Subject: Small electric helicopter for indoor flying

Hello,

We sell radio-controlled models online and want an entry-level electric helicopter for beginners in sports halls and large living rooms. It will be the cheapest helicopter in our range, so cost matters a great deal. We expect to sell 20,000 a year.

It must climb, turn, and fly forwards and sideways under separate control, and its nose should not swing when the throttle moves. The rotor circle may be 550 mm at most, and the flying mass 320 g with battery. We want 18 minutes of hovering per charge, and lift of at least 1.25 times the weight. Allow 45 W for the whole drive in a sustained climb.

It has to fly on our existing pack: 11.1 V, 1,300 mAh, 68 x 34 x 18 mm, 90 g, with a balance lead. It must also work with our customers' 35 MHz FM transmitters. Several people fly together, so owners must be able to change channel themselves.

Most of our returns are parcels damaged on the way and models broken on the first evening. This one should arrive built, in a box of 600 x 150 x 230 mm inside, and survive a 1 m drop in it. A rotor that hits a chair should normally cost the owner a few minutes, not a new machine. If the rotor is blocked with the throttle open, nothing may burn out. Blades and any motor should be replaceable at home with hand tools.

Customers keep these models in cellars and garages, so damp air must not spoil the way it flies.

Please propose a design. Processes and suppliers are up to you.

Regards,
Product manager, model aircraft

---

**Lifting 290 g on 11.1 V**

The pack alone is 90 g. I budget 290 g in all, which is 2.84 N. A large, slow rotor needs least power: at 492 mm the disc is 0.19 m², and the ideal hover power is 2.84 N x 2.5 m/s = 7 W. A 350 mm rotor would be handier indoors but needs 10 W, so I stay near the size limit.

Climb can come from blade pitch or from rotor speed. Variable pitch responds at once, but needs a third servo and a feathering bearing at each blade, just where a chair leg strikes. I fix the pitch and vary the speed. Lift goes with speed squared, so 1,400 rpm in hover and 1,700 rpm at most give 1.47 times the lift in theory. I estimate 4.1 N. The price is a short delay in climb.

At 1,700 rpm I estimate 0.124 N m at the mast. A cheap 370-size brushed motor gives about a tenth of that, so direct drive is out. One stage does it: a 10-tooth brass pinion on a 100-tooth acetal gear, module 0.5, centres 27.5 mm apart. The motor then turns at 17,000 rpm with 12.4 mN m plus friction. Its screws sit in slots, 0.4 mm each way, to set the mesh.

The mast is ground 42CrMo4, 2.96 mm thick, in two oil-soaked sintered bushes. Ball bearings would run more freely, but the tooth force is only 0.22 N m / 25 mm = 8.8 N at the drive's peak, and the mast's surface moves at 0.26 m/s. That is 0.7 MPa on 3 x 4 mm, or 0.2 MPa m/s, against about 1 for sintered iron. Bushes are enough. A 1 mm spring pin at each end carries the torque: 0.22 N m / 2.63 mm = 84 N at each side of the mast, against about 350 N for such a pin. A flat at each end lines up the holes.

**Steering through a head that may come off**

Servos could tilt the blades directly, but then they feel every load on them. Instead the swashplate sets two small paddles on a 2 mm carbon flybar, and the flybar rocks the head with its blades. Two 8 g servos suffice. A horn of 11.5 mm turned 30 degrees moves 5.75 mm. On a 22.5 mm arm that tilts the plate 15 degrees.

The swashplate is two nylon rings snapped over a thin MR128 bearing, on an acetal ball. A folding driver turns the upper ring, and a roller in a slot keeps the lower one still. The pitch links stand upright, so the flybar follows the plate without lead.

Each blade weighs about 10 g with its centre about 130 mm from the mast, so at 1,700 rpm it pulls 0.010 x 0.130 x 178² = 41 N. A nylon M2.5 bolt alone would take that on about 3 mm². A 5 mm spigot moulded under the head takes it instead, and the bolt only clamps. The blade can therefore swing back when it hits something. The head itself snaps over two 5 mm bearings through a mouth of 4.7 mm, and lets go in a harder crash.

Nylon would make a tougher blade, but it softens in damp air and the blade would twist. I mould the blades in ABS, a degree steeper than they fly because their camber twists them nose down. The head and paddles stay in unfilled nylon, the hub in glass-filled nylon.

**Holding the nose still**

A tail rotor driven from the main gear needs a belt or a long shaft, and a pitch servo. A small motor at the boom's end needs two wires. At 331 mm from the mast it must push 0.124 / 0.331 = 0.375 N in full climb, and 0.45 N while the rotor gathers speed, with its torque held to 0.15 N m. I estimate 0.55 N from a four-bladed, 68 mm propeller at 15,000 rpm. A rate gyro trims its speed. About 50 mm remains between the two rotors.

The boom is a 5 x 3.6 mm carbon tube with the wires inside. In a 10 g landing about 18 g of tail bends it by 1.8 N x 298 mm, or 60 MPa, which pultruded carbon, good for about 1,000 MPa in bending, takes easily. A die-cast aluminium mount holds the motor and carries off its heat. The fin ends 20 mm above the floor and the propeller 38 mm, so in a tail-low landing the fin touches first.

**One frame, and what hangs on it**

Cut plates and spacers would save a mould, but they mean dozens of screws on every machine. At 20,000 a year I mould tower, motor seat, boom socket and nose beam as one piece of PA6-GF30. Four 2 mm carbon struts carry moulded skids. In a 10 g landing each takes 7.1 N over 66 mm at a lean of 33 degrees: 255 N mm, or 325 MPa, and 650 MPa if one skid lands first, which pultruded carbon stands in bending.

The pack is taped under a moulded holder that snaps into two lugs, and two rubber bands pull its post against the nose. It hangs 27 mm above the floor, placed to balance the machine at the mast. The canopy is two bead-foam halves with 3.4 mm walls and a thermoformed PET screen. A thin formed shell would be neater, but cracks at its fixings; foam dents.

Two boards stand on the nose beam, 9 mm apart on foam. One carries the receiver, gyro and plug-in crystal; the other the 5 V converter and motor switches. A blocked motor can burn out before a 7 A fuse blows, so a controller watches both motor currents as well. Servo leads and the motor lead run forward to plugs. The battery plug is the only switch.

**Putting it together**

Bushes, guide, pins, struts and skids go into the frame first. The motor follows with its screws slack, then mast and gear from below, then the collar and the mesh setting. The tail is built on its boom, with the wires drawn through before gluing. Servos, swashplate, hub and head follow, then links, boards and blades.

For service, the main motor's rear screw is reached through a hole in the gear. The pinion, 6.2 mm across, lifts out through the 6.6 mm seat hole.

**Against the brief**

- Separate controls: met, with one motor's speed for climb, the other's for turning, and a servo each for forward and sideways flight.
- Rotor circle: met, 492 mm against 550 mm.
- Mass: 290 g against 320 g, but that is a budget with 9% to spare; to be weighed.
- Box: met, fully built, in 600 x 150 x 230 mm. With the flybar fore and aft and the blades folded back, it is 515 mm long with canopy, 102 mm wide, and about 210 mm high with the head tipped to 15 degrees.
- Hover time: to be tested. At an estimated 3 A, 80% of the pack lasts 1.04 / 3 = 0.35 h, or 21 minutes.
- Lift: missed in a long climb, and to be tested; 4.1 / 2.84 = 1.44 by estimate, in bursts at 1,700 rpm. A long climb at 1,500 rpm leaves only 1.44 x (1,500 / 1,700)² = 1.12, short of the 1.25 asked for. At 1,600 rpm it would be 1.28, but for 33 x 1.49 = 49 W, so the main motor must be a more efficient one before the limit can rise that far.
- Power in climb: not shown, and to be tested with the new main motor. By estimate a long climb stays only 4 W under the 45 W, and repeated bursts just reach it. The rotor takes 0.124 x 178 = 22 W at the mast; the motors are rated at 35 W and 10 W. But hover draws 3 A x 11.1 V = 33 W, and with speed cubed that becomes 33 x 1.79 = 59 W at 1,700 rpm. So the controller allows only 5 s above 1,500 rpm in any 25 s, and holds a long climb to 1,500 rpm, or 33 x 1.23 = 41 W, which makes the climb slower. Repeated bursts average (5 x 59 + 20 x 41) / 25 = 45 W.
- Channel change: met, by plug-in crystal. Pack: open; the holder leaves it only 0.1 mm a side, so I must ask the buyer for its tolerance, swelling and plug type. 35 MHz reception beside two brushed motors: to be tested.
- Steady nose: to be tested with the gyro's gain set.
- Boxed drop, chair strike and blocked rotor: to be tested. The padding for the drop isn't in the model yet, and must be designed first.
- Damp: ABS blades answer it for twist; to be tested, along with the pull-off force of a damp nylon head.
- Home repair: met for the blades and both motors. The spare main motor comes with its pinion, capacitors and plug fitted. The tail motor comes out once the propeller is pulled off and one set screw slackened, but wires soldered to it all the way would still tie it to the boom. So they part at a two-pole plug and socket beside the motor, and the spare has its plug and its capacitor ready fitted. The pair's 0.4 g moves the balance back by only 0.4 x 322 / 290 = 0.4 mm, which the transmitter's trim takes up.
- Cost: not costed; moulds, bought parts and assembly must be priced before release.

The weak spots are my own trades. The head's snap must hold the full lift yet open in a crash, so its pull-off force needs testing first. Servos and boom are glued, which is cheap to build and slow to repair. There is no freewheel, so a stopped motor drags the rotor down with it. Brushes wear.

I have yet to find the more efficient main motor: it must bring those 49 W at 1,600 rpm down to 45 W. The model below doesn't have it, and I won't release the helicopter without it.

design.py (build123d, millimetres) builds the pieces and their assembly, and ends with product, the parts list, where each made piece names the folder of its shop programs. Its other words: bodies: what moves as one, the first standing still; joins: how the copies of a body hold; joints: a tree, each at 0 in the pose drawn; holds_by: the pair that keeps a setting, or hand, or load; loops: pins that close a linkage; couples: gears, screws, belts and cables; cables: drawn only; order: each copy with the way it comes from, and how far; show: about six seconds of the product at work; along: threaded on before the wire is fixed; beside: lies by the product; in_place: wound, tied or threaded where it sits; yearly: how many are made in a year; spec: the ratings, loads, sizes and flows of such a product; drives: what moves each axis; balances: it walks, flies, swims or balances. Part 1 of 3:

FILE: design.py
"""X points to the nose, Y to the machine's left, Z up; the mast stands at X = Y = 0."""
import functools
import math

from build123d import *


DRAFT, LEAD_IN = 0.7, 0.3
GLUE = 0.04                                    # play in a glued socket
ROD_D, ROD_DRILL, ROD_RUN = 2, 2.05, 2.15      # pultruded carbon: struts, flybar, band pins
PIN_D, PIN_RUN, PIN_LEAD = 1, 1.2, 0.2         # ISO 8752 spring pins, and the chamfer that starts them
M2_5_CLEAR, M2, M1_6 = 2.7, 2, 1.6

# Landing gear
SKID_D, SKID_Y, SKID_REAR, SKID_BEND, SKID_END_R = 4.5, 48.5, -49, 56, 1.3
SKID_TIP_R, SKID_TIP_ANGLE, SKID_TIP = 30, 32, 3.5
STRUT_X, STRUT_LEAN, STRUT_FOOT, STRUT_L, STRUT_GRIP = (-30, 43.5), 33, 2.5, 78, 6
SKID_SOCKET_D, SKID_SOCKET_H = 3.8, 8.5

# Frame
BOOM_Z, KEEL_Z, DECK_Z, TOWER_Z = 72, 62, 74, 128
TOWER_R, TOWER_TOP_R, SPIGOT_R, SPIGOT_H, SPIGOT_FLAT = 4.9, 4.3, 4.1, 3.5, 3.8
TOWER_WAIST_Z, TOWER_BORE = 96, (5.4, 4.7)
CHANNEL_Y, CHANNEL_START, CHANNEL_END, CHANNEL_NECK, WALL = 7, 5, 42, 3.6, 1.5
GUSSET_X, GUSSET_Z, GUSSET_T = (12, 4.4), 104, (2.2, 1.4)  # at the foot and at the top
SERVO_FACE, REAR_RIB_Z, SIDE_RIB_Z, RIB_W, RIB_ROOT, RIB_DRAFT = 6, 119, 96, 5, 2.8, 0.52
LEDGE_T, LEDGE_REACH, LEDGE_STOP = 1.8, 10.5, 4.5  # each servo stands on a ledge, with its base against a stop
LUG_X, LUG_W, LUG_Z, LUG_HOLE_Z = 34, 9, 53, 57
NOSE_X, NOSE_Y, NOSE_Z, NOSE_CORNER, NOSE_RIB = 84, 6.3, 68.8, 2, 2.1
BAND_PIN_X, BAND_PIN_Z, BAND_PIN_L, CANOPY_PIN_L = (47.5, 74.5), 68.5, 52, 42
PIN_SLEEVE_Y, PIN_SLEEVE_L = 18, 4.5
SOCKET_OD, SOCKET_END, BLOCK_T, BLOCK_ROOF = 8, -33, 4.2, (2.6, 77.2)
BLOCK = [(9.6, BOOM_Z), (9.4, 66.7), (5.9, 64.4), (3.2, 67)]  # half of a cross member, in Y and Z
WIRE_X, WIRE_WAY = -7.5, 3                     # the tail wires' way out of the boom socket
SEAT_D, SEAT_HOLE, MOTOR_SCREWS = 25, 6.6, 17  # face of a 370 size motor: two M2.5 at 17
MESH_SET = 0.4                                 # the motor slides so far each way to set the backlash
BUSH_D, BUSH_L, BUSH_FLANGE_D, BUSH_FLANGE, BUSH_SEAT = 6, 3, 7.6, 1, 5.94
BUSH_FLAT = 2.75                               # keeps a bush from turning; collar and gear shut it in

# Main drive
MODULE, GEAR_TEETH, PINION_TEETH, SHIFT, BACKLASH = 0.5, 100, 10, 0.4, 0.06
MOTOR_X = MODULE * (GEAR_TEETH + PINION_TEETH) / 2
GEAR_Z, GEAR_W, GEAR_RIM_R, GEAR_WEB = 57.5, 3, 22, 1.4
GEAR_HOLES, GEAR_HOLE_D, GEAR_HOLE_R = 6, 11, 15.2  # a 3 mm driver reaches the rear motor screw through any of them
GEAR_HUB_D, GEAR_HUB_DOWN, GEAR_HUB_UP, GEAR_PIN_Z, GEAR_PIN_L = 7.4, 6.5, 3.4, -2.5, 8
PINION_Z, PINION_L, PINION_BORE = 57, 8, 2
PINION_ADDENDUM = 0.8                          # in modules: the shortened teeth keep a land of 0.24 and a contact ratio of 1.36
MOTOR_D, MOTOR_L, MOTOR_SHAFT_D, MOTOR_SHAFT_L, MOTOR_TAB_R, MOTOR_TAB_TURN = 24.4, 31, 2.02, 15, 9.5, 20
MAST_D, MAST_BORE, MAST_SEAT, MAST_Z, MAST_L = 2.96, 3, 2.93, 52.5, 108
MAST_FLAT = 1.15                               # a flat at each end clocks gear and hub, so that the pin holes meet
COLLAR_D, COLLAR_H, COLLAR_EDGE, END_PLAY = 7.5, 4.6, 0.4, 0.1
COLLAR_Z = TOWER_Z + BUSH_FLANGE + END_PLAY

# Swashplate, about the centre of its ball
SWASH_Z, SWASH_BALL_D, SWASH_BALL_H, SWASH_BALL_BORE = 143.5, 6, 4.6, 3.1
SWASH_BEARING, SWASH_BEARING_Z, SWASH_SHOULDER = (8, 12, 3.5), -5.7, 0.6  # seats for an MR128 bearing
SEAT_GRIP, BARB, BARB_L = 0.04, 0.2, 0.6       # both rings snap over the bearing
SWASH_MOUTH, SKIRT_BARB = 5.8, 0.1             # the upper ring is closed all round, and gives only so much over its ball and through the bearing
SWASH_THROAT_Z, SWASH_SKIRT_R = -1.7, 3.35     # room for the mast as the plate tilts 15 degrees
UPPER_D, UPPER_T, UPPER_CROWN_R, UPPER_ARM_D, DRIVER_R = 14, 2.2, 4.6, 2.1, 11.3
LINK_BALL = (8, 6.6)                           # each pitch link stands upright, so that the flybar's plane follows the plate without lead
LOWER_D, LOWER_LIP, ARM_Z, ARM_D, ARM_ROOT_D, ARM_CRANK, ARM_BEND, ARM_R = 15.4, 1.2, -4.3, 2.2, 3, (15.8, 19), 1.6, 22.5
GUIDE_PIN_D, GUIDE_PIN_R = 1.5, 25
ROLLER_BORE, ROLLER_D, ROLLER_FLANGE_D, ROLLER_GAP, ROLLER_L = 1.7, 2.6, 4, 2.8, 4
GUIDE_Y, GUIDE_TOP, GUIDE_T, GUIDE_W, GUIDE_BEND, GUIDE_RING_D, GUIDE_SLOT = 20.5, 152.5, 1.6, 6.4, 4, 10.8, 2.7
BALL_D, BALL_PLAY, NECK_D, NECK_ROOT_D, NECK_L, EYE_D, EYE_T = 3.2, 0.03, 1.5, 1.9, 2.5, 5, 1.6
EYE_MOUTH, EYE_CROWN = 3.08, 0.3               # an eye stretches 4% over its ball, and under 5% off its mould
SOCKET_L, SOCKET_D, SOCKET_DEPTH, SOCKET_WAIST = 16, 2.8, 10, (3, 5)
SOCKET_WINDOW = (6, 8.5)                       # the rod's end shows in it once it is home

# Rotor head, about the middle of the flybar: X along the blades, Y along the flybar
HEAD_Z, AZIMUTH, ROCK, LAG = 165, -30, 3, (10, -1)
HUB_BOTTOM, HUB_SHOULDER, HUB_R, HUB_FLANGE_R, HUB_PIN_Z, HUB_PIN_L = -12, -3.5, 3, 4.8, -7, 6
CHEEK_X, CHEEK_R, CROTCH_Z, PIVOT_SHOULDER_R = (1.3, 2.6), 1.8, -2, 1.4
HEAD_BEARING, HEAD_BEARING_X = (2, 5, 2.5), 2.8  # seats for two MR52 bearings
BOLT_R, HEAD_END_R, HEAD_ARM_W, HEAD_PLATE = 23.5, 6, 6.8, (-1.5, 1.2)
BARREL_R, BARREL_X, BARREL_FLOOR, HEAD_SIDE, HEAD_SIDE_R = 3.9, (6.3, 19), -2.4, 4.1, 2
HEAD_MOUTH, HEAD_POCKET = (4.7, 5), 1.3        # at the lips and at the entry: the bearings snap in from below, and let go in a crash
HEAD_RELIEF = (3.4, 0.2)                       # the seats' ends bear on the outer rings only
HEAD_WINDOW_X, HEAD_WINDOW, HEAD_SLOT_X, HEAD_SLOT = 3.5, (3, 2.6), 9.7, (6, 2)
LEVER_Y, LEVER_CHEEK, LEVER_EYE_R, LEVER_JAW, LEVER_TIP = 4.2, 0.8, 2.4, 1.9, (5, 1.2)
HEX_AF, HEX_L, SHANK_W = 5.5, 3.2, 2.2
DRIVER_PIVOT, DRIVER_ELBOW, DRIVER_T, DRIVER_EYE_R, FORK_W, FORK_GAP = (-6.4, -10.5), (-13, -11.5), 2, 1.45, 5, 2.2
FLYBAR_L, PADDLE_ROOT, PADDLE_SPINE_D, PADDLE_SPINE_L = 190, 81, 3.8, 24
PADDLE_SCREW_X, PADDLE_FRAME, PADDLE_WINDOW = 3.8, (6, 6.4, 4), (3.5, 4.1)
PADDLE_COLLAR, PADDLE_COLLAR_RISE = (4, 5, 3.2), 0.6  # its bore lies low, to leave room for the thread
BLADE_BOSS_D, BLADE_BOSS_T, BLADE_BOLT_L, WASHER_T, NUT_H = 10.4, 2.6, 10, 0.5, 2
BLADE_PIVOT_D, BLADE_PIVOT_H, BLADE_PIVOT_PLAY = 5, 1.2, 0.1  # a spigot under the head takes the blade's pull; the bolt only clamps
EDGE_LAND, BLADE_LAND = 0.7, 0.9               # edges are blunted so that the mould fills, in nylon and in the main blade's ABS
# How camber and thickness rise along a chord. The main blade is thick near its nose, and of ABS, which stays stiff in damp air.
# Its camber twists it nose down as it runs, so it is moulded a degree steeper than it flies
CHORD, ARCH, NOSE_HEAVY = (0, 0.2, 0.42, 0.72, 1), (0, 0.76, 1, 0.7, 0), (0, 1, 0.7, 0.15, 0)
# Aerofoil rows: station, leading edge (y, z), trailing edge (y, z), camber, thickness, and its spread if that isn't ARCH
BLADE = [(2, (-4.3, -1.4), (4.3, -1.4), 0, 2.2), (12, (-6.8, -1.3), (8.8, -2.7), 0.3, 2.3), (23, (-9.5, -1.4), (17, -4.9), 1.5, 2.3, NOSE_HEAVY),
         (33, (-9.5, -2.3), (27, -8.3), 2.6, 2.2, NOSE_HEAVY), (222, (-9.5, -23.2), (17, -27.3), 1.9, 1.6, NOSE_HEAVY)]
PADDLE = [(0.5, (-3.5, 0), (4, 0), 0, 1.8), (15, (-13, 0), (16, 0), 0, 1.8), (62, (-13, 0), (16, 0), 0, 1.6)]

# Servos: Z along the output, measured from the mast's axis; X along the case
SERVO_X, SERVO_W, SERVO_BODY, SERVO_CAP, SERVO_TURRET = (-6.5, 15.5), 11, (-4, 12), 15, 17.4
SERVO_SPLIT_Z, HORN_R, HORN_Z, HORN_HOLES = 97.5, 11.5, (19.6, 21), (7, 9.25, 11.5, 13.7)
WIRE_D, WIRE_BEND, Z_BEND, Z_TAIL, KINK_H = 1, 1.2, 4.4, 3.4, 4
HORN_HOLE, HORN_ROD_HOLE = 0.9, 1.05           # the hole that takes the rod is drilled out to fit it
PITCH_KINK, ROLL_KINK = (17.5, 6.5), (16.5, -6.5)  # height above the horn, reach outward

# Tail
BOOM_D, BOOM_BORE, BOOM_X, BOOM_L, TAIL_X = 5, 3.6, -14, 305, -331
TAIL_MOTOR_D, TAIL_MOTOR_Y, TAIL_SHAFT_D, TAIL_SHAFT_L = 11.96, (-20, 9), 1.5, 7
PROP_BORE = 1.485                              # the shaft's knurl stands 0.1 higher and bites into it; it is drawn plain
RING_D, RING_W, SLEEVE_D, SLEEVE_L, SLEEVE_WIRE_X, SLEEVE_WIRE_D = 14.8, 8, 7.6, 19.5, 9.4, 2.8
RING_BORE, SLEEVE_BORE = 12, 5.05              # reamed for the motor's can, drilled for the boom and its glue
RING_CORE, SLEEVE_CORE = (11.6, 10.7), (4.6, 3.6)  # as cast, at the mouth and at the far end
FINGER_T, FINGER_W, FINGER_LIP = 1.2, 3, 4.6   # the motor's face stops against a finger behind the ring
RING_BOSS_D, RING_SCREW_L = 5, 3               # a set screw holds the motor, which is changed when its brushes are worn
PROP_Y, PROP_BLADES, PROP_ANGLE, PROP_HUB_D, PROP_HUB_H, PROP_DOME = 14, 4, 23, 9, 3, 2
PROP_BOSS_R, PROP_WALL = 1.75, 1.2               # the hub is cored from the motor's side
PROP = [(3, (-2.7, 1.8), (2.7, -1.8), 0.2, 1.3), (12, (-4.3, 2.3), (4.3, -2.3), 0.6, 1.1), (31.5, (-4.7, 1.7), (4.7, -1.7), 0.6, 0.9),
        (33.2, (-4.2, 1.5), (4.2, -1.5), 0.5, 0.9), (34, (-3.1, 1.1), (3.1, -1.1), 0.3, 0.9)]
FIN_X, FIN_Y, FIN_T, CLAMP_PITCH, CLAMP_W, CLAMP_SCREW_Z = -303, 2.6, 1.3, 7.5, 3, 4.7
CLAMP_EAR, CLAMP_T, CLAMP_HOLE, FIN_PILOT, FIN_PAD = (0.2, 1.4), 0.9, 1.5, 1.1, 2.2
FIN_OUTLINE = [(-5, 3), (-11, 15.5), (-3, 15.5), (11.5, 1.2), (11.5, -3), (-4.5, -51.5), (-13, -51.5), (-5, -4)]
FIN_WINDOWS = [[(-4, 6), (-7.6, 13.6), (-3.8, 13.6), (3.9, 6)], [(-3.3, -6), (8.3, -6), (2.3, -24.2), (-6.3, -24.2)], [(-6.7, -26.8), (1.4, -26.8), (-6, -49), (-10.4, -49)]]

# Boards: X along the nose, Y up, Z toward the machine's right
BOARD_X, BOARD_Z, BOARD_L, BOARD_T = 50.5, 73, 38.5, 1
CONTROL_H, CONTROL_Y, POWER_H, POWER_X = 20.5, -5.5, 24.5, 52
FOAM_T, FOAM_LAYERS, FOAM_WEB, FOAM_CORNER = 3, 3, 3.2, 0.8  # their window clears the chips
POWER_Y = CONTROL_Y + FOAM_LAYERS * FOAM_T
PITCH, HEADER_HOLE = 2.54, 1                   # servo plugs and pin headers
PLUG_AT = {"roll": (5.2, 14.6), "pitch": (5.2, 5.6), "link": (2.3, 5.6)}
TRIMMER_AT, COIL_AT, FILTER_AT, ELCO_AT = [(34, 15.6), (34, 8.6)], (25.6, 16.5), (24, 8.6), (10.5, 12.6)
GYRO_AT, GYRO = (19.2, 12), (4, 8, 2)          # on the back, inside the foam; its long side, about which it senses, stands along the mast
CRYSTAL_AT, CRYSTAL, CRYSTAL_SOCKET_H = (21.4, 2.3), (11, 4.6, 3.4), 2.4  # the owner plugs in the crystal of a free channel
CRYSTAL_PITCH, CRYSTAL_PIN_D = 4.88, 0.45      # HC-49
PROGRAM_AT, AERIAL_PAD, AERIAL_HOLE = (22, 22.7), (36.6, 1.9), (36.8, 4.2)
BATTERY_PADS = [(11.2, 22.4), (14.4, 22.4)]
TAIL_SOCKET_AT, POLE_PITCH = (4.4, 10.5), 2.5  # on the power board's back
MOTOR_PADS, LINK_PADS = [(6.8, 19.2), (6.8, 15.8)], [(1.6, 19.6), (1.6, 17.6), (1.6, 15.6)]
MOTOR_SOCKET_AT, BATTERY_PLUG_AT = (48, 12, 94.5), (88.5, 8.5, 75.5)
# Bevelled corners: no plug fits reversed
BATTERY_KEY, MOTOR_KEY, TAIL_KEY = [(1, 1), (-1, 1)], [(1, 1), (1, -1)], [(1, 1)]
BAND_D, BAND_W, BAND_T, BAND_Y, BAND_LEAN = 19, 4, 0.9, 15.5, 13

# Canopy, nose at the origin. Rows: distance behind the nose, bottom, top, half width
CANOPY = [(0.4, -1, 1.6, 2), (1.5, -2.4, 3.8, 4.5), (4, -4.7, 7.2, 8), (8, -8, 12, 12.6), (14, -12.4, 18.6, 17), (22, -17, 26, 21.3), (32, -20.4, 34.6, 25.5),
          (45, -22.4, 44, 29.8), (60, -23.2, 52.8, 33), (77, -23.2, 60.5, 34.6), (95, -22.4, 66.2, 34.9), (113, -20.6, 70, 34.2), (130, -18.2, 72.3, 32.6), (147, -15.2, 74, 29.8)]
CANOPY_WALL, CANOPY_FULL, CANOPY_WAIST = 3.4, 2.3, 0.36
WINDOW = [(-6.5, 9), (-77, 22.5), (-96, 44.7), (-88, 80), (-6.5, 80)]
OPENING = [(-64, -24), (-118, 17), (-143, 45), (-141, 56), (-101, 67), (-90, 90), (-170, 90), (-170, -60), (-64, -60)]
NOTCH_FLOOR, TOWER_NOTCH = 48, [(-102, -5), (-102, 3), (-106, 10.5), (-114, 16), (-130, 20.8), (-150, 23), (-150, -5)]
CHIN, CHIN_W, CHIN_SLOT = [(-22, -8), (-33, -25.5), (-58, -34.3), (-77, -37), (-79, -28), (-62, -10)], 16, 11
CHIN_ROOM = [(-46, -12), (-46, -26), (-58, -30.5), (-90, -35), (-90, -12)]
# The canopy slides on from the nose until the canopy pin is home in the slots of its front bosses; then the open rear cheeks,
# held 3 mm apart on each side, are let go, and their grommets are pushed over the ends of the band pin.
CANOPY_BOSS, CANOPY_BOSS_D, CANOPY_BOSS_Y = (-76, 13), 12, 16
CANOPY_SLOT, CANOPY_SLOT_MOUTH = 2.1, 4.4
GROMMET_X, GROMMET_Y = CANOPY_BOSS[0] + BAND_PIN_X[0] - BAND_PIN_X[1], PIN_SLEEVE_Y + PIN_SLEEVE_L + 0.3
GROMMET_BORE, GROMMET_D, GROMMET_WAIST, GROMMET_L = 1.8, 5, 3.8, 4
SCREEN_T, SCREEN_SILL, SCREEN_SLOPE, SCREEN_L = 0.4, (-4, 6.2), 10.5, 99.5
SCREEN_CORNER, SCREEN_CORNER_ANGLE = 76, 42     # where the sill turns up toward the roof
CANOPY_AT, CANOPY_TURN = (-74.2, -90.5, 18.2), (-28.6, 17.6, -9.4)

# Battery holder, in the place where it flies. The pack lies level and flat under it, 27 above the floor, and brings the centre of mass within 2 mm of the mast.
# Its ears snap into the holes of the frame's lugs, and each band, drawn down to its hook, pulls the post up against the nose with 4 N
PACK, PACK_AT, PACK_TURN = (68, 34, 18), (-142, -2), 131  # 11.1 V 1300 mAh
HOLDER_Z, HOLDER_W, HOLDER_T, HOLDER_PLAY, HOLDER_STOP = 47, 16, 1.3, 0.1, 6
EAR_Y, EAR_W, EAR_TAB, STUD_D, STUD_L, STUD_WINDOW = 6.9, 4.4, (9, 63), 1.9, 1.1, (2.4, 1.6)
POST_X, POST_HORN, CHEEK_W, HOOK_X, HOOK_W, HOOK_Y, HOOK_Z, HOOK_LIP = 62, 2, 12, 56, 3, 24, 28.5, 1.5
TAPE_T = BOARD_Z - BOOM_Z
PACK_Z = HOLDER_Z - HOLDER_T - TAPE_T - PACK[2]

sin = lambda a: math.sin(math.radians(a))
cos = lambda a: math.cos(math.radians(a))
tan = lambda a: math.tan(math.radians(a))
BASE = (Align.CENTER, Align.CENTER, Align.MIN)
TOP = (Align.CENTER, Align.CENTER, Align.MAX)


def outline(points, plane=Plane.XY, radius=0):
    """A closed polygon, its corners rounded by radius."""
    area = sum(a[0] * b[1] - b[0] * a[1] for a, b in zip(points, [*points[1:], points[0]]))
    with BuildSketch(plane) as sketch:
        Polygon(*(points if area > 0 else points[::-1]), align=None)
        if radius:
            fillet(sketch.vertices(), radius)
    return sketch.sketch


def both_sides(points):
    return [*points, *((x, -y) for x, y in reversed(points))]


def level(z):
    return Plane.XY.offset(z)


def under(z):
    return Plane((0, 0, z), x_dir=(1, 0, 0), z_dir=(0, 0, -1))


def rod(a, b, d, end_d=None):
    """A cylinder or cone from a to b."""
    a, b = Vector(a), Vector(b)
    plane = Plane(a, z_dir=b - a)
    return Solid.make_cone(d / 2, end_d / 2, (b - a).length, plane) if end_d else Solid.make_cylinder(d / 2, (b - a).length, plane)


def lead_in(mouth, into, d, size=LEAD_IN):
    """The chamfer at the mouth of a hole."""
    return rod(mouth, Vector(mouth) + Vector(into) * size, d + 2 * size, d)


def pad(x, y, z, height, taper=RIB_DRAFT):
    """A drafted block over the spans x and y, from z up or down."""
    corners = [(x[0], y[0]), (x[1], y[0]), (x[1], y[1]), (x[0], y[1])]
    return Solid.extrude_taper(outline(corners, level(z)).face() if height > 0 else -outline(corners, level(z)).face(), (0, 0, height), taper)


def drilled(d, depth):
    """A blind hole along Z that ends in the drill's point."""
    r = d / 2
    return Solid.revolve(outline([(0, -2), (r, -2), (r, depth), (0, depth + r / tan(59))], Plane.XZ).face(), 360, Axis.Z)


def wire(points, d, radius):
    """A round bar along a polyline with rounded bends."""
    with BuildPart() as bar:
        with BuildLine() as path:
            FilletPolyline(*points, radius=radius)
        with BuildSketch(Plane(points[0], z_dir=Vector(points[1]) - Vector(points[0]))):
            Circle(d / 2)
        sweep(path=path.line)
    return bar.part


def link_ball(centre, way, neck=3):
    """A link ball on its tapered neck, which points along way."""
    r, n, root = BALL_D / 2, NECK_D / 2, NECK_ROOT_D / 2
    foot = -math.sqrt(r * r - n * n)
    with BuildPart() as ball:
        with BuildSketch():
            with BuildLine():
                Polyline((r, 0), (-neck, 0), (-neck, root), (0.2 - NECK_L, root), (foot, n))
                ThreePointArc((foot, n), (0, r), (r, 0))
            make_face()
        revolve(axis=Axis.X)
    return ball.part.moved(Plane(centre, x_dir=way, z_dir=(0, 0, 1)).location)


def ball_eye(centre, axis):
    """The ring of a ball link. Its rim is crowned, so that it is free to stretch as soon as it lifts in its mould."""
    r, t = EYE_D / 2, EYE_T / 2
    with BuildPart() as eye:
        with BuildSketch(Plane.XZ):
            with BuildLine():
                ThreePointArc((r - EYE_CROWN, -t), (r, 0), (r - EYE_CROWN, t))
                Polyline((r - EYE_CROWN, t), (0, t), (0, -t), (r - EYE_CROWN, -t))
            make_face()
        revolve(axis=Axis.Z)
    return eye.part.moved(Plane(centre, z_dir=axis).location)


def ball_seat(centre, axis):
    """The room for a link ball inside an eye, with a mouth at each side."""
    with BuildPart() as seat:
        Sphere((BALL_D + BALL_PLAY) / 2)
        Cylinder(EYE_MOUTH / 2, BALL_D + 1)
    return seat.part.moved(Plane(centre, z_dir=axis).location)


def camber_line(x, lead, trail, camber, lift=(0,) * len(CHORD)):
    """A curve across X from the leading to the trailing edge, highest a little ahead of mid-chord."""
    points = [Vector(x, lead[0] + (trail[0] - lead[0]) * t, lead[1] + (trail[1] - lead[1]) * t + k * camber + up) for t, k, up in zip(CHORD, ARCH, lift)]
    return Edge.make_spline(points, parameters=list(CHORD))


def aerofoil(x, lead, trail, camber, thick, spread=ARCH, land=EDGE_LAND):
    """A cambered section with a land at both edges."""
    top, bottom = (camber_line(x, lead, trail, camber, [side * (land + k * (thick - land)) / 2 for k in spread]) for side in (1, -1))
    return Face(Wire([top, Edge.make_line(top @ 1, bottom @ 1), bottom, Edge.make_line(bottom @ 0, top @ 0)]))


def spur_teeth(teeth, shift, addendum=1):
    """Outline of a 20 degree involute wheel with a tooth on +X."""
    pitch_r = MODULE * teeth / 2
    base, tip, root = pitch_r * cos(20), pitch_r + MODULE * (addendum + shift), pitch_r - MODULE * (1.25 - shift)
    involute = lambda r: math.tan(a := math.acos(min(base / r, 1))) - a
    half = lambda r: (MODULE * (math.pi / 2 + 2 * shift * tan(20)) - BACKLASH) / (2 * pitch_r) + involute(pitch_r) - involute(r)
    at = lambda r, k, side: (r * math.cos(a := 2 * math.pi * k / teeth + side * half(r)), r * math.sin(a))
    middle = (tip + root) / 2
    edges = []
    for k in range(teeth):
        edges += [Edge.make_three_point_arc(at(root, k, -1), at(middle, k, -1), at(tip, k, -1)), Edge.make_line(at(tip, k, -1), at(tip, k, 1)),
                  Edge.make_three_point_arc(at(tip, k, 1), at(middle, k, 1), at(root, k, 1)), Edge.make_line(at(root, k, 1), at(root, k + 1, -1))]
    return Face(Wire(edges))


# ---------------------------------------------------------------- airframe

def skid_plane(side, x=0):
    """X along the skid, Z up its struts; side is -1 on the right and 1 on the left."""
    return Plane((x, side * SKID_Y, SKID_D / 2), x_dir=(1, 0, 0), z_dir=(0, -side * sin(STRUT_LEAN), cos(STRUT_LEAN)))


def strut_mouth(side, x):
    """Where a strut enters the frame; Z points into the hole."""
    return skid_plane(side, x).location * Pos(0, 0, STRUT_FOOT + STRUT_L - STRUT_GRIP)


def strut_block(x, roof=()):
    """The cross member that holds two struts."""
    half = [*roof, *BLOCK]
    with BuildPart() as block:
        extrude(outline([*half, *((-y, z) for y, z in reversed(half))], Plane.YZ.offset(x)), BLOCK_T, both=True)
        t, lean = BLOCK_T / 2, 10 * tan(DRAFT)
        extrude(outline([(x + s * (t - lean * abs(k)), BOOM_Z + 10 * k * s) for s in (1, -1) for k in (-1, 0, 1)], Plane.XZ), 20, both=True, mode=Mode.INTERSECT)
    return block.part


def channel_plan(neck_x, plane):
    return outline(both_sides([(neck_x, CHANNEL_NECK), (CHANNEL_START, CHANNEL_Y), (CHANNEL_END, CHANNEL_Y)]), plane)


def motor_channel():
    """The open channel under the motor, with a lug down from each wall."""
    with BuildPart() as channel:
        depth = BOOM_Z - LUG_Z
        extrude(channel_plan(-1, under(BOOM_Z)), depth, taper=DRAFT)
        inner = CHANNEL_Y - WALL - 0.2
        extrude(outline(both_sides([(CHANNEL_START + 0.4, inner), (CHANNEL_END + 2, inner)]), under(BOOM_Z)), depth, taper=-DRAFT, mode=Mode.SUBTRACT)
        for side, end in ((-1, -TOWER_R - 1), (1, CHANNEL_END + 8)):
            edge = LUG_X + side * LUG_W / 2
            extrude(outline([(end, KEEL_Z), (edge + side * 0.3, KEEL_Z), (edge - side * 0.1, LUG_Z - 1), (end, LUG_Z - 1)], Plane.XZ), 10, both=True, mode=Mode.SUBTRACT)
    return channel.part


def nose_beam():
    """The shelf for the boards, with a rib round each band pin and pockets between them."""
    with BuildPart() as beam:
        low = BAND_PIN_Z - NOSE_RIB
        extrude(outline(both_sides([(STRUT_X[1], NOSE_Y), (NOSE_X - NOSE_CORNER, NOSE_Y), (NOSE_X, NOSE_Y - NOSE_CORNER)]), under(BOOM_Z)), BOOM_Z - low - 0.1, taper=1)
        ribs = [p for x in BAND_PIN_X for p in ((x - NOSE_RIB, NOSE_Z), (x - 1.2, low), (x + 1.2, low), (x + NOSE_RIB, NOSE_Z))]
        a, b = STRUT_X[1] - 3, NOSE_X + 3
        extrude(outline([(a, NOSE_Z), *ribs, (b, NOSE_Z), (b, KEEL_Z), (a, KEEL_Z)], Plane.XZ), 10, both=True, mode=Mode.SUBTRACT)
        for a, b in zip(BAND_PIN_X, (BAND_PIN_X[1], NOSE_X)):
            pocket = both_sides([(a + NOSE_RIB + 0.2, NOSE_Y - WALL), (b - NOSE_RIB - 0.2, NOSE_Y - WALL)])
            extrude(outline(pocket, level(NOSE_Z), 0.8), BOOM_Z - NOSE_Z - WALL, mode=Mode.SUBTRACT)
    return beam.part


def boom_bore():
    """The boom's socket and the wire way beyond it."""
    r, w = (BOOM_D + GLUE) / 2, WIRE_WAY / 2
    mouth = r + (BOOM_X - SOCKET_END) * tan(0.5)
    with BuildPart() as bore:
        profile = [(WIRE_X, 0), (WIRE_X, w - 0.1), (BOOM_X, w), (BOOM_X, r), (SOCKET_END + LEAD_IN, mouth), (SOCKET_END, mouth + LEAD_IN), (SOCKET_END, 0)]
        revolve(outline(profile, level(BOOM_Z)), Axis((0, 0, BOOM_Z), (1, 0, 0)))
    return bore.part


def wire_outlet():
    return rod((WIRE_X, 0, BOOM_Z + 0.6), (WIRE_X, 0, KEEL_Z), WIRE_WAY, WIRE_WAY + 0.3)


def servo_seats():
    """Two ledges and a stop for the lower servo; one cranked ledge and a stop for the upper one."""
    t, reach, base, gap = LEDGE_T, -LEDGE_REACH, -SERVO_BODY[0], GLUE / 2
    low, high = SERVO_SPLIT_Z - (SERVO_X[1] - SERVO_X[0]) - BOOM_Z - gap, SERVO_SPLIT_Z - BOOM_Z - gap
    root, low_stop, high_stop = 1 - SERVO_FACE, base + gap - low * tan(RIB_DRAFT), base + gap - high * tan(RIB_DRAFT)
    return [pad((-t, 0), (reach, root), BOOM_Z, low), pad((base - t, base + t - 0.2), (reach + 0.2, root), BOOM_Z, low),
            pad((low_stop, base + t), (reach, root + 0.2), BOOM_Z, low + LEDGE_STOP),
            pad((reach - t, root), (-t / 2, t / 2), BOOM_Z, high), pad((reach - t, reach), (-t / 2, base + 1), BOOM_Z, high),
            pad((reach - t - 0.2, reach + 0.2), (high_stop, high_stop + t), BOOM_Z, high + LEDGE_STOP)]


def frame_moulding():
    with BuildPart() as frame:
        shoulder = TOWER_Z - SPIGOT_H
        revolve(outline([(0, KEEL_Z), (TOWER_R - 0.2, KEEL_Z), (TOWER_R, BOOM_Z), (TOWER_TOP_R, shoulder), (SPIGOT_R, shoulder), (SPIGOT_R - 0.04, TOWER_Z), (0, TOWER_Z)], Plane.XZ), Axis.Z)
        loft([outline(both_sides([(RIB_ROOT, t / 2), (x, t / 2)]), level(z)) for x, t, z in zip(GUSSET_X, GUSSET_T, (BOOM_Z, GUSSET_Z))])
        # Ribs that the servos are glued to
        rear_foot, w = SERVO_FACE - GLUE / 2 + (SERVO_SPLIT_Z - BOOM_Z) * tan(RIB_DRAFT), RIB_W / 2
        extrude(outline(both_sides([(-rear_foot, w), (-RIB_ROOT, w)]), level(BOOM_Z)), REAR_RIB_Z - BOOM_Z, taper=RIB_DRAFT)
        extrude(outline([(-w, -SERVO_FACE), (w, -SERVO_FACE), (w, -RIB_ROOT - 0.2), (-w, -RIB_ROOT - 0.2)], level(BOOM_Z)), SIDE_RIB_Z - BOOM_Z, taper=RIB_DRAFT)
        add(servo_seats())
        # Boom socket, motor deck, cross members and nose
        add(rod((SOCKET_END, 0, BOOM_Z), (-2, 0, BOOM_Z), SOCKET_OD))
        add(motor_channel())
        extrude(channel_plan(1, level(BOOM_Z)), DECK_Z - BOOM_Z)
        with Locations((MOTOR_X, 0, BOOM_Z)):
            Cylinder(SEAT_D / 2, DECK_Z - BOOM_Z, align=BASE)
        add([strut_block(STRUT_X[0], [BLOCK_ROOF]), strut_block(STRUT_X[1]), nose_beam()])
        # Mast bore, with a bush seat at each end
        seat, depth, (wide, waist) = BUSH_SEAT / 2, BUSH_L + 0.1, (d / 2 for d in TOWER_BORE)
        revolve(outline([(0, KEEL_Z), (seat + 0.25, KEEL_Z), (seat, KEEL_Z + LEAD_IN), (seat, KEEL_Z + depth), (wide, KEEL_Z + depth), (waist, TOWER_WAIST_Z),
                         (wide, TOWER_Z - depth), (seat, TOWER_Z - depth), (seat, TOWER_Z - LEAD_IN), (seat + 0.2, TOWER_Z), (0, TOWER_Z)], Plane.XZ), Axis.Z, mode=Mode.SUBTRACT)
        with Locations(*((BUSH_FLAT + 0.02, 0, z) for z in (KEEL_Z + LEAD_IN, TOWER_Z - depth))):
            Box(0.6, 3, depth - LEAD_IN, align=(Align.MIN, Align.CENTER, Align.MIN))
        with Locations((-SPIGOT_FLAT - 1, 0, shoulder)):
            Box(2, 6, SPIGOT_H, align=BASE, mode=Mode.SUBTRACT)
        add(boom_bore(), mode=Mode.SUBTRACT)
        add(wire_outlet(), mode=Mode.SUBTRACT)
        with BuildSketch(Plane((MOTOR_X, 0, BOOM_Z))):
            SlotCenterToCenter(2 * MESH_SET, SEAT_HOLE)
            with GridLocations(MOTOR_SCREWS, 1, 2, 1):
                SlotCenterToCenter(2 * MESH_SET, M2_5_CLEAR)
        extrude(amount=DECK_Z - BOOM_Z, mode=Mode.SUBTRACT)
        for x, z in [(LUG_X, LUG_HOLE_Z), *((x, BAND_PIN_Z) for x in BAND_PIN_X)]:
            add(rod((x, -CHANNEL_Y - 1, z), (x, CHANNEL_Y + 1, z), ROD_D + GLUE), mode=Mode.SUBTRACT)
    return frame.part


def make_frame():
    with BuildPart() as frame:
        add(frame_moulding())
        add([strut_mouth(side, x) * drilled(ROD_DRILL, STRUT_GRIP) for side in (-1, 1) for x in STRUT_X], mode=Mode.SUBTRACT)
    return frame.part


def make_skid():
    with BuildPart() as skid:
        corner = SKID_BEND + SKID_TIP_R * tan(SKID_TIP_ANGLE / 2)
        rise = corner - SKID_BEND + SKID_TIP
        add(wire([(SKID_REAR, 0, 0), (corner, 0, 0), (corner + rise * cos(SKID_TIP_ANGLE), 0, rise * sin(SKID_TIP_ANGLE))], SKID_D, SKID_TIP_R))
        fillet([e for f in skid.faces().filter_by(GeomType.PLANE) for e in f.edges()], SKID_END_R)
        for x in STRUT_X:
            add(rod((x, 0, 0), (x, 0, SKID_SOCKET_H), SKID_SOCKET_D + 0.3, SKID_SOCKET_D))
            add(rod((x, 0, STRUT_FOOT), (x, 0, SKID_SOCKET_H), ROD_D + GLUE), mode=Mode.SUBTRACT)
            add(lead_in((x, 0, SKID_SOCKET_H), (0, 0, -1), ROD_D + GLUE), mode=Mode.SUBTRACT)
    return skid.part


def carbon_rod(length, d=ROD_D, bore=0):
    with BuildPart() as stock:
        with BuildSketch():
            Circle(d / 2)
            if bore:
                Circle(bore / 2, mode=Mode.SUBTRACT)
        extrude(amount=length)
        chamfer(stock.edges().filter_by(GeomType.CIRCLE).group_by(SortBy.RADIUS)[-1], 0.2)
    return stock.part


def make_swash_guide():
    with BuildPart() as guide:
        z, t = TOWER_Z - GUIDE_T / 2, GUIDE_T / 2
        centre = (GUIDE_Y - GUIDE_BEND, z + GUIDE_BEND)
        with BuildSketch(Plane.YZ):
            with BuildLine():
                outer = CenterArc(centre, GUIDE_BEND + t, -90, 90)
                inner = CenterArc(centre, GUIDE_BEND - t, -90, 90)
                Polyline(outer @ 1, (GUIDE_Y + t - 0.25, GUIDE_TOP), (GUIDE_Y - t + 0.25, GUIDE_TOP), inner @ 1)
                Polyline(inner @ 0, (0, z + t), (0, z - t), outer @ 0)
            make_face()
        extrude(amount=GUIDE_W, both=True)
        w = GUIDE_W / 2
        extrude(outline([(-w, 120), (w, 120), (w, z), (w - 0.3, GUIDE_TOP), (0.3 - w, GUIDE_TOP), (-w, z)], Plane.XZ), 30, both=True, mode=Mode.INTERSECT)
        with Locations((0, 0, TOWER_Z)):
            Cylinder(GUIDE_RING_D / 2, SPIGOT_H, align=TOP)
        with BuildSketch(level(TOWER_Z - SPIGOT_H)):
            Circle(SPIGOT_R + GLUE / 2)
            with Locations((-SPIGOT_FLAT - GLUE - 1, 0)):
                Rectangle(2, 6, mode=Mode.SUBTRACT)
        extrude(amount=SPIGOT_H, mode=Mode.SUBTRACT)
        s, foot = GUIDE_SLOT / 2, centre[1] + 0.3
        extrude(outline([(-s, foot), (s, foot), (s + 0.2, GUIDE_TOP), (-s - 0.2, GUIDE_TOP)], Plane.XZ.offset(-GUIDE_Y)), 2, both=True, mode=Mode.SUBTRACT)
    return guide.part


# ---------------------------------------------------------------- main drive

def make_mast_bush():
    with BuildPart() as bush:
        r, bore = BUSH_D / 2, MAST_BORE / 2
        revolve(outline([(bore, BUSH_FLANGE), (BUSH_FLANGE_D / 2, BUSH_FLANGE), (BUSH_FLANGE_D / 2, 0), (r, 0), (r, LEAD_IN - BUSH_L), (r - LEAD_IN, -BUSH_L), (bore, -BUSH_L)], Plane.XZ), Axis.Z)
        with Locations((BUSH_FLAT + 1, 0, 0)):
            Box(2, BUSH_D, BUSH_L, align=TOP, mode=Mode.SUBTRACT)
        add(lead_in((0, 0, BUSH_FLANGE), (0, 0, -1), MAST_BORE), mode=Mode.SUBTRACT)
    return bush.part


MAST_PINS = (GEAR_Z + GEAR_PIN_Z - MAST_Z, HEAD_Z + HUB_PIN_Z - MAST_Z)
MAST_FLATS = ((0, GEAR_Z + GEAR_HUB_UP - MAST_Z), (HEAD_Z + HUB_BOTTOM - MAST_Z, MAST_L))


def make_mast():
    with BuildPart() as mast:
        Cylinder(MAST_D / 2, MAST_L, align=BASE)
        chamfer(mast.edges().filter_by(GeomType.CIRCLE), LEAD_IN)
        for start, end in MAST_FLATS:
            with Locations((MAST_FLAT + 1, 0, start)):
                Box(2, MAST_D, end - start, align=BASE, mode=Mode.SUBTRACT)
        with Locations(*((0, 0, z) for z in MAST_PINS)):
            Cylinder(PIN_D / 2, 4, rotation=(0, 90, 0), mode=Mode.SUBTRACT)
        add([lead_in((MAST_FLAT, 0, z), (-1, 0, 0), PIN_D, PIN_LEAD) for z in MAST_PINS], mode=Mode.SUBTRACT)
    return mast.part


def mast_socket(floor, mouth):
    """A blind bore along Z for an end of the mast, with the key for its flat and a lead-in."""
    out = math.copysign(1, mouth - floor)
    with BuildPart() as socket:
        add(rod((0, 0, floor), (0, 0, mouth), MAST_SEAT))
        key = [(MAST_FLAT, floor), (MAST_FLAT, mouth - out * 3 * LEAD_IN), (MAST_D / 2, mouth - out * LEAD_IN), (MAST_D / 2, floor)]
        extrude(outline(key, Plane.XZ), MAST_D, both=True, mode=Mode.SUBTRACT)
        add(lead_in((0, 0, mouth), (0, 0, -out), MAST_SEAT))
    return socket.part


def make_mast_collar():
    with BuildPart() as collar:
        Cylinder(COLLAR_D / 2, COLLAR_H, align=BASE)
        chamfer(collar.edges().filter_by(GeomType.CIRCLE), COLLAR_EDGE)
        Hole(MAST_BORE / 2)
        add(lead_in((0, 0, COLLAR_H), (0, 0, -1), MAST_BORE), mode=Mode.SUBTRACT)
        add(rod((0, 0, COLLAR_H / 2), (COLLAR_D, 0, COLLAR_H / 2), M2), mode=Mode.SUBTRACT)
    return collar.part


def make_main_gear():
    with BuildPart() as gear:
        extrude(spur_teeth(GEAR_TEETH, -SHIFT), GEAR_W, dir=(0, 0, 1))
        recess = (GEAR_W - GEAR_WEB) / 2
        for z, way in ((0, 1), (GEAR_W, -1)):
            revolve(outline([(0, z), (GEAR_RIM_R, z), (GEAR_RIM_R - 0.5, z + way * recess), (0, z + way * recess)], Plane.XZ), Axis.Z, mode=Mode.SUBTRACT)
        r = GEAR_HUB_D / 2
        revolve(outline([(0, -GEAR_HUB_DOWN), (r - 0.2, -GEAR_HUB_DOWN), (r, GEAR_W / 2), (r - 0.3, GEAR_HUB_UP), (0, GEAR_HUB_UP)], Plane.XZ), Axis.Z)
        fillet(gear.edges().filter_by(GeomType.CIRCLE).filter_by(lambda e: e.is_closed and 0 < e.center().Z < GEAR_W), 0.4)
        with Locations(Rot(0, 0, -AZIMUTH)):
            with PolarLocations(GEAR_HOLE_R, GEAR_HOLES):
                Cylinder(GEAR_HOLE_D / 2, 4 * GEAR_W, mode=Mode.SUBTRACT)
        add(mast_socket(MAST_Z - GEAR_Z, GEAR_HUB_UP), mode=Mode.SUBTRACT)
        with Locations((0, 0, GEAR_PIN_Z)):
            Cylinder(PIN_D / 2, 10, rotation=(0, 90, 0), mode=Mode.SUBTRACT)
        add(lead_in((r, 0, GEAR_PIN_Z), (-1, 0, 0), PIN_D), mode=Mode.SUBTRACT)
    return gear.part


def make_pinion():
    with BuildPart() as pinion:
        extrude(spur_teeth(PINION_TEETH, SHIFT, PINION_ADDENDUM), PINION_L, dir=(0, 0, 1))
        Hole(PINION_BORE / 2)
    return pinion.part


# ---------------------------------------------------------------- swashplate

def make_swash_ball():
    with BuildPart() as ball:
        Sphere(SWASH_BALL_D / 2)
        Box(SWASH_BALL_D + 1, SWASH_BALL_D + 1, SWASH_BALL_H, mode=Mode.INTERSECT)
        Hole(SWASH_BALL_BORE / 2)
    return ball.part


def make_upper_swash_ring():
    with BuildPart() as ring:
        bore, _, width = SWASH_BEARING
        r, t, shoulder, end = (bore + SEAT_GRIP) / 2, UPPER_T / 2, SWASH_BEARING_Z + width, SWASH_BEARING_Z - BARB_L
        revolve(outline([(0, t), (UPPER_CROWN_R, t), (UPPER_D / 2, t - 0.4), (UPPER_D / 2, -t), (r + SWASH_SHOULDER, -t), (r + SWASH_SHOULDER, shoulder),
                         (r + BARB, shoulder), (r, shoulder - BARB), (r, SWASH_BEARING_Z + BARB), (r + SKIRT_BARB, SWASH_BEARING_Z + BARB - SKIRT_BARB),
                         (r + SKIRT_BARB, SWASH_BEARING_Z - BARB), (r - 0.05, end), (0, end)], Plane.XZ), Axis.Z)
        x, y = LINK_BALL
        for s in (1, -1):
            add(wire([(s * 1.8, s * (y - 1.8), 0), (s * (x - NECK_L - 1.2), s * y, 0), (s * (x - NECK_L), s * y, 0)], UPPER_ARM_D, ARM_BEND))
            add(link_ball((s * x, s * y, 0), (s, 0, 0)))
        add(rod((0, -UPPER_CROWN_R - 0.4, 0), (0, NECK_L - DRIVER_R, 0), UPPER_ARM_D))
        add(link_ball((0, -DRIVER_R, 0), (0, -1, 0)))
        seat = (SWASH_BALL_D + BALL_PLAY) / 2
        throat = math.sqrt(seat ** 2 - SWASH_THROAT_Z ** 2)
        with BuildSketch(Plane.XZ):
            with BuildLine():
                lip = SWASH_MOUTH / 2
                mouth = (lip, math.sqrt(seat ** 2 - lip ** 2))
                ThreePointArc(mouth, (seat, 0), (throat, SWASH_THROAT_Z))
                Polyline((throat, SWASH_THROAT_Z), (SWASH_SKIRT_R, end), (0, end), (0, t), (lip, t), mouth)
            make_face()
        revolve(axis=Axis.Z, mode=Mode.SUBTRACT)
    return ring.part


def make_lower_swash_ring():
    with BuildPart() as ring:
        _, outside, width = SWASH_BEARING
        top, bottom, seat = SWASH_BEARING_Z + width, SWASH_BEARING_Z - LOWER_LIP, (outside - SEAT_GRIP) / 2
        revolve(outline([(seat - BARB, top), (seat - BARB, top + BARB), (seat + 0.1, top + BARB_L), (LOWER_D / 2 - 0.2, top + BARB_L), (LOWER_D / 2, ARM_Z), (LOWER_D / 2 - 0.3, bottom),
                         (seat - SWASH_SHOULDER, bottom), (seat - SWASH_SHOULDER, SWASH_BEARING_Z), (seat - BARB, SWASH_BEARING_Z), (seat, SWASH_BEARING_Z + BARB), (seat, top - BARB)], Plane.XZ), Axis.Z)
        for x, y in ((-1, 0), (0, -1)):
            crank = [(seat + 0.6, ARM_Z), (ARM_CRANK[0], ARM_Z), (ARM_CRANK[1], 0), (ARM_R - NECK_L + 0.1, 0)]
            add(wire([(r * x, r * y, z) for r, z in crank], ARM_D, ARM_BEND))
            add(rod(*((r * x, r * y, ARM_Z) for r in (seat + 0.5, ARM_CRANK[0] - 1.2)), ARM_ROOT_D, ARM_D + 0.06))
            add(link_ball((ARM_R * x, ARM_R * y, 0), (x, y, 0), NECK_L + 0.1))
        add(rod((0, seat + 0.6, ARM_Z), (0, GUIDE_PIN_R, ARM_Z), GUIDE_PIN_D))
    return ring.part


def make_guide_roller():
    """A bobbin that floats on the lower ring's pin and runs in the guide's slot."""
    with BuildPart() as roller:
        half = [(ROLLER_BORE / 2, ROLLER_L / 2), (ROLLER_FLANGE_D / 2, ROLLER_L / 2), (ROLLER_FLANGE_D / 2, ROLLER_GAP / 2), (ROLLER_D / 2, ROLLER_GAP / 2)]
        revolve(outline(both_sides(half), Plane.XZ), Axis.Z)
    return roller.part


def make_ball_socket():
    """The eye lies across X; the shank hangs down."""
    with BuildPart() as socket:
        add(ball_eye((0, 0, 0), (1, 0, 0)))
        r, neck, top = SOCKET_D / 2, NECK_D / 2, 0.5 - EYE_D / 2
        revolve(outline([(0, top), (neck, top), (neck, -SOCKET_WAIST[0]), (r - 0.1, -SOCKET_WAIST[1]), (r, -SOCKET_L), (0, -SOCKET_L)], Plane.XZ), Axis.Z)
        add(ball_seat((0, 0, 0), (1, 0, 0)), mode=Mode.SUBTRACT)
        add(rod((0, 0, -SOCKET_L), (0, 0, SOCKET_DEPTH - SOCKET_L), WIRE_D + GLUE), mode=Mode.SUBTRACT)
        add(lead_in((0, 0, -SOCKET_L), (0, 0, 1), WIRE_D + GLUE), mode=Mode.SUBTRACT)
        with Locations((SOCKET_D / 2, 0, -SOCKET_WINDOW[0])):
            Box(SOCKET_D, WIRE_D + GLUE, SOCKET_WINDOW[1] - SOCKET_WINDOW[0], align=TOP, mode=Mode.SUBTRACT)
    return socket.part


PITCH_SERVO_Z, ROLL_SERVO_Z = SERVO_SPLIT_Z + SERVO_X[0], SERVO_SPLIT_Z - SERVO_X[0]


def pushrod_path(horn_z, kink):
    """From the socket down through the trimming kink to the Z bend in the horn, in X (outward) and Z."""
    at, reach = kink
    top = SWASH_Z - SOCKET_L + SOCKET_DEPTH - horn_z
    return [(0, top), (0, at + KINK_H), (reach, at), (0, at - KINK_H), (0, 0), (-Z_BEND, 0), (-Z_BEND, -Z_TAIL)]


def make_pitch_pushrod():
    with BuildPart() as pushrod:
        add(wire([(x, 0, z) for x, z in pushrod_path(PITCH_SERVO_Z, PITCH_KINK)], WIRE_D, WIRE_BEND))
    return pushrod.part


def make_roll_pushrod():
    with BuildPart() as pushrod:
        add(wire([(x, 0, z) for x, z in pushrod_path(ROLL_SERVO_Z, ROLL_KINK)], WIRE_D, WIRE_BEND))
    return pushrod.part

# ---------------------------------------------------------------- rotor head

def make_hub():
    with BuildPart() as hub:
        z = DRIVER_PIVOT[1]
        revolve(outline([(0, HUB_BOTTOM), (HUB_R + 0.3, HUB_BOTTOM), (HUB_FLANGE_R, z - 0.3), (HUB_FLANGE_R, z + 0.3), (HUB_R, z + 1.8), (HUB_R, HUB_SHOULDER - 0.3), (HUB_R - 0.6, HUB_SHOULDER), (0, HUB_SHOULDER)], Plane.XZ), Axis.Z)
        # Fork with the two rocking pivots
        with BuildSketch(Plane.YZ):
            Circle(CHEEK_R)
            Rectangle(2 * CHEEK_R, 0.6 - HUB_SHOULDER, align=(Align.CENTER, Align.MAX))
        extrude(amount=CHEEK_X[1], both=True)
        bore, _, width = HEAD_BEARING
        root, end, seat = sum(CHEEK_X) / 2, HEAD_BEARING_X + width, bore / 2 + 0.02
        pivot = [(root, 0), (root, PIVOT_SHOULDER_R), (HEAD_BEARING_X, PIVOT_SHOULDER_R), (HEAD_BEARING_X, seat), (end - LEAD_IN, seat), (end, seat - 0.2), (end, 0)]
        for s in (-1, 1):
            revolve(outline([(s * x, r) for x, r in pivot]), Axis.X)
        with Locations((0, 0, CROTCH_Z)):
            Box(2 * CHEEK_X[0], 6, 6, align=BASE, mode=Mode.SUBTRACT)
        # Ears for the swashplate driver
        with BuildSketch(Plane.YZ):
            with Locations((DRIVER_PIVOT[0] / 2 - 1, z)):
                SlotCenterToCenter(-DRIVER_PIVOT[0] - 2, 2 * DRIVER_EYE_R)
        extrude(amount=FORK_W / 2, both=True)
        with Locations((0, -HUB_FLANGE_R - 0.05 - 3, z)):
            Box(FORK_GAP, 6, 6, mode=Mode.SUBTRACT)
        add(mast_socket(MAST_Z + MAST_L - HEAD_Z, HUB_BOTTOM), mode=Mode.SUBTRACT)
        with Locations((0, *DRIVER_PIVOT), (0, 0, HUB_PIN_Z)):
            Cylinder(PIN_D / 2, 10, rotation=(0, 90, 0), mode=Mode.SUBTRACT)
        add(lead_in((HUB_R + 0.05, 0, HUB_PIN_Z), (-1, 0, 0), PIN_D), mode=Mode.SUBTRACT)
    return hub.part


def head_seats():
    """The room, open from below, for the hub's fork and for the two bearings that the head snaps over."""
    with BuildPart() as room:
        end, seat = HEAD_BEARING_X + HEAD_BEARING[2] + 0.1, HEAD_BEARING[1] / 2
        Cylinder(seat, 2 * end, rotation=(0, 90, 0))
        lips, entry = (width / 2 for width in HEAD_MOUTH)
        mouth = [(0, lips), (-math.sqrt(seat ** 2 - lips ** 2), lips), (BARREL_FLOOR, entry), (-4, entry)]
        extrude(outline([(y, z) for z, y in both_sides(mouth)], Plane.YZ), end, both=True)
        across, deep = HEAD_RELIEF
        Cylinder(across / 2, 2 * (end + deep), rotation=(0, 90, 0))
        Box(2 * (end + deep), across, 4, align=TOP)
        with Locations((0, 0, HEAD_POCKET)):
            Box(2 * HEAD_BEARING_X - 0.1, 2 * seat + 0.3, 5, align=TOP)
    return room.part


def head_moulding():
    with BuildPart() as head:
        with BuildSketch(level(HEAD_PLATE[0])) as plate:
            Rectangle(2 * BOLT_R, HEAD_ARM_W)
            with GridLocations(2 * BOLT_R, 1, 2, 1):
                Circle(HEAD_END_R)
            fillet(plate.vertices().filter_by(lambda v: abs(abs(v.Y) - HEAD_ARM_W / 2) < 1e-3), HEAD_END_R)
        extrude(amount=HEAD_PLATE[1] - HEAD_PLATE[0])
        fillet(head.faces().sort_by(Axis.Z)[-1].edges(), 0.6)
        (x0, x1), r = BARREL_X, BARREL_R
        barrel = [(x0, r), (x0 + 1, r - 0.7), (x1 - 3, r - 1.6), (x1 - 0.4, 0.8), (x1 - 0.4, 0)]
        revolve(outline([*((-x, y) for x, y in reversed(barrel)), *barrel]), Axis.X)
        Cylinder(HEAD_SIDE_R, 2 * HEAD_SIDE, rotation=(90, 0, 0))
        with Locations((0, 0, BARREL_FLOOR)):
            Box(2 * x1, 4 * r, r, align=TOP, mode=Mode.SUBTRACT)
        add(head_seats(), mode=Mode.SUBTRACT)
        with GridLocations(2 * HEAD_WINDOW_X, 1, 2, 1):
            Box(*HEAD_WINDOW, 2 * r, align=BASE, mode=Mode.SUBTRACT)
        with BuildSketch():
            with GridLocations(2 * HEAD_SLOT_X, 1, 2, 1):
                SlotOverall(*HEAD_SLOT)
        extrude(amount=r + 1, both=True, taper=-1, mode=Mode.SUBTRACT)
        pivot, end = BLADE_PIVOT_D / 2, HEAD_PLATE[0] - BLADE_PIVOT_H
        spigot = [(0, 0), (pivot, 0), (pivot, end + LEAD_IN), (pivot - LEAD_IN, end), (0, end)]
        for x in (-BOLT_R, BOLT_R):
            revolve(outline([(x + u, z) for u, z in spigot], Plane.XZ), Axis((x, 0, 0), (0, 0, 1)))
        with GridLocations(2 * BOLT_R, 1, 2, 1):
            Cylinder(M2_5_CLEAR / 2, 2 * r, mode=Mode.SUBTRACT)
    return head.part


def make_rotor_head():
    with BuildPart() as head:
        add(head_moulding())
        Cylinder(ROD_DRILL / 2, 2 * HEAD_SIDE + 2, rotation=(90, 0, 0), mode=Mode.SUBTRACT)
        add(lead_in((0, HEAD_SIDE, 0), (0, -1, 0), ROD_DRILL), mode=Mode.SUBTRACT)
    return head.part


HEX_CORNER = HEX_AF / 2 / cos(30)


def make_flybar_collar():
    """Axis along Z; the set screw enters the flat on +Y."""
    with BuildPart() as collar:
        with BuildSketch():
            RegularPolygon(HEX_CORNER, 6)
            Circle(ROD_DRILL / 2, mode=Mode.SUBTRACT)
        extrude(amount=HEX_L)
        add(lead_in((0, 0, HEX_L), (0, 0, -1), ROD_DRILL), mode=Mode.SUBTRACT)
        add(rod((0, 0, HEX_L / 2), (0, HEX_AF, HEX_L / 2), M1_6), mode=Mode.SUBTRACT)
    return collar.part


def make_paddle_lever():
    """Its notch is glued over a corner of the hexagon collar; the pair slides on the flybar and is clamped where it is set."""
    with BuildPart() as lever:
        face = Plane((0, LEVER_Y, 0), x_dir=(1, 0, 0), z_dir=(0, 1, 0))
        with BuildSketch(face):
            Circle(LEVER_EYE_R)
            Rectangle(HEX_CORNER + 0.1, 2 * LEVER_JAW - 0.5, align=(Align.MIN, Align.CENTER))
            Circle(ROD_RUN / 2, mode=Mode.SUBTRACT)
        extrude(amount=LEVER_CHEEK)
        corner = HEX_CORNER + 0.03
        jaws = both_sides([LEVER_TIP, (corner - LEVER_JAW * tan(30), LEVER_JAW)])
        extrude(outline([*jaws[:2], (corner, 0), *jaws[2:]], face), LEVER_CHEEK + HEX_L - 0.2)
        add(link_ball((*LINK_BALL, 0), (1, 0, 0), LINK_BALL[0] - LEVER_TIP[0] + 0.4))
    return lever.part


LINK_L = HEAD_Z - SWASH_Z


def make_pitch_link():
    """Both eyes lie across X."""
    with BuildPart() as link:
        with BuildSketch(Plane.YZ):
            Rectangle(SHANK_W, LINK_L, align=(Align.CENTER, Align.MIN))
        extrude(amount=EYE_T / 2, both=True)
        add([ball_eye((0, 0, z), (1, 0, 0)) for z in (0, LINK_L)])
        add([ball_seat((0, 0, z), (1, 0, 0)) for z in (0, LINK_L)], mode=Mode.SUBTRACT)
    return link.part


DRIVER_BALL = (-DRIVER_R, SWASH_Z - HEAD_Z)
DRIVER_ARM_L, DRIVER_LINK_L = math.dist(DRIVER_PIVOT, DRIVER_ELBOW), math.dist(DRIVER_BALL, DRIVER_ELBOW)


def make_driver_arm():
    with BuildPart() as arm:
        with BuildSketch(Plane.YZ):
            with Locations((0, DRIVER_ARM_L / 2)):
                SlotCenterToCenter(DRIVER_ARM_L, 2 * DRIVER_EYE_R, rotation=90)
            with Locations((0, 0), (0, DRIVER_ARM_L)):
                Circle(PIN_RUN / 2, mode=Mode.SUBTRACT)
        extrude(amount=DRIVER_T / 2, both=True)
    return arm.part


def make_driver_link():
    """The eye lies across Y; the fork stands above it."""
    with BuildPart() as link:
        crotch = DRIVER_LINK_L - DRIVER_EYE_R - 0.7
        add(ball_eye((0, 0, 0), (0, 1, 0)))
        shank = [(SHANK_W / 2, 1), (SHANK_W / 2, BALL_D), (FORK_W / 2, crotch - 1)]
        extrude(outline([*shank, *((-x, z) for x, z in reversed(shank))], Plane.XZ), EYE_T / 2, both=True)
        with BuildSketch(Plane.YZ):
            with Locations((0, DRIVER_LINK_L)):
                Circle(DRIVER_EYE_R)
            Polygon((-EYE_T / 2, crotch - 1), (EYE_T / 2, crotch - 1), (DRIVER_EYE_R - 0.05, DRIVER_LINK_L), (0.05 - DRIVER_EYE_R, DRIVER_LINK_L), align=None)
            with Locations((0, DRIVER_LINK_L)):
                Circle(PIN_D / 2, mode=Mode.SUBTRACT)
        extrude(amount=FORK_W / 2, both=True)
        with Locations((0, 0, crotch)):
            Box(FORK_GAP, 5, 5, align=BASE, mode=Mode.SUBTRACT)
        add(ball_seat((0, 0, 0), (0, 1, 0)), mode=Mode.SUBTRACT)
    return link.part


def make_main_blade():
    """The bolt stands at the origin, the boss hangs under Z = 0, the leading edge is toward -Y."""
    with BuildPart() as blade:
        loft([aerofoil(*row, land=BLADE_LAND) for row in BLADE], ruled=True)
        Cylinder(BLADE_BOSS_D / 2, BLADE_BOSS_T, align=TOP)
        CounterBoreHole(M2_5_CLEAR / 2, (BLADE_PIVOT_D + BLADE_PIVOT_PLAY) / 2, BLADE_PIVOT_H + BLADE_PIVOT_PLAY)
    return blade.part


PADDLE_DEPTH = FLYBAR_L / 2 - PADDLE_ROOT


def paddle_moulding():
    with BuildPart() as paddle:
        loft([aerofoil(*row) for row in PADDLE], ruled=True)
        revolve(outline([(0, 0), (0, PADDLE_SPINE_D / 2), (PADDLE_DEPTH + 1, PADDLE_SPINE_D / 2 - 0.1), (PADDLE_SPINE_L, 0.5), (PADDLE_SPINE_L, 0)]), Axis.X)
        # A framed window for the collar that grips the flybar
        length, width, height = PADDLE_FRAME
        with BuildSketch():
            with Locations((PADDLE_SCREW_X, 0)):
                RectangleRounded(length, width, 1.2)
        extrude(amount=height / 2, both=True)
        with Locations((PADDLE_SCREW_X, 0, 0)):
            Box(*PADDLE_WINDOW, height, mode=Mode.SUBTRACT)
    return paddle.part


def make_paddle():
    with BuildPart() as paddle:
        add(paddle_moulding())
        add(Rot(0, 90, 0) * drilled(ROD_DRILL, PADDLE_DEPTH), mode=Mode.SUBTRACT)
        add(lead_in((0, 0, 0), (1, 0, 0), ROD_DRILL), mode=Mode.SUBTRACT)
    return paddle.part
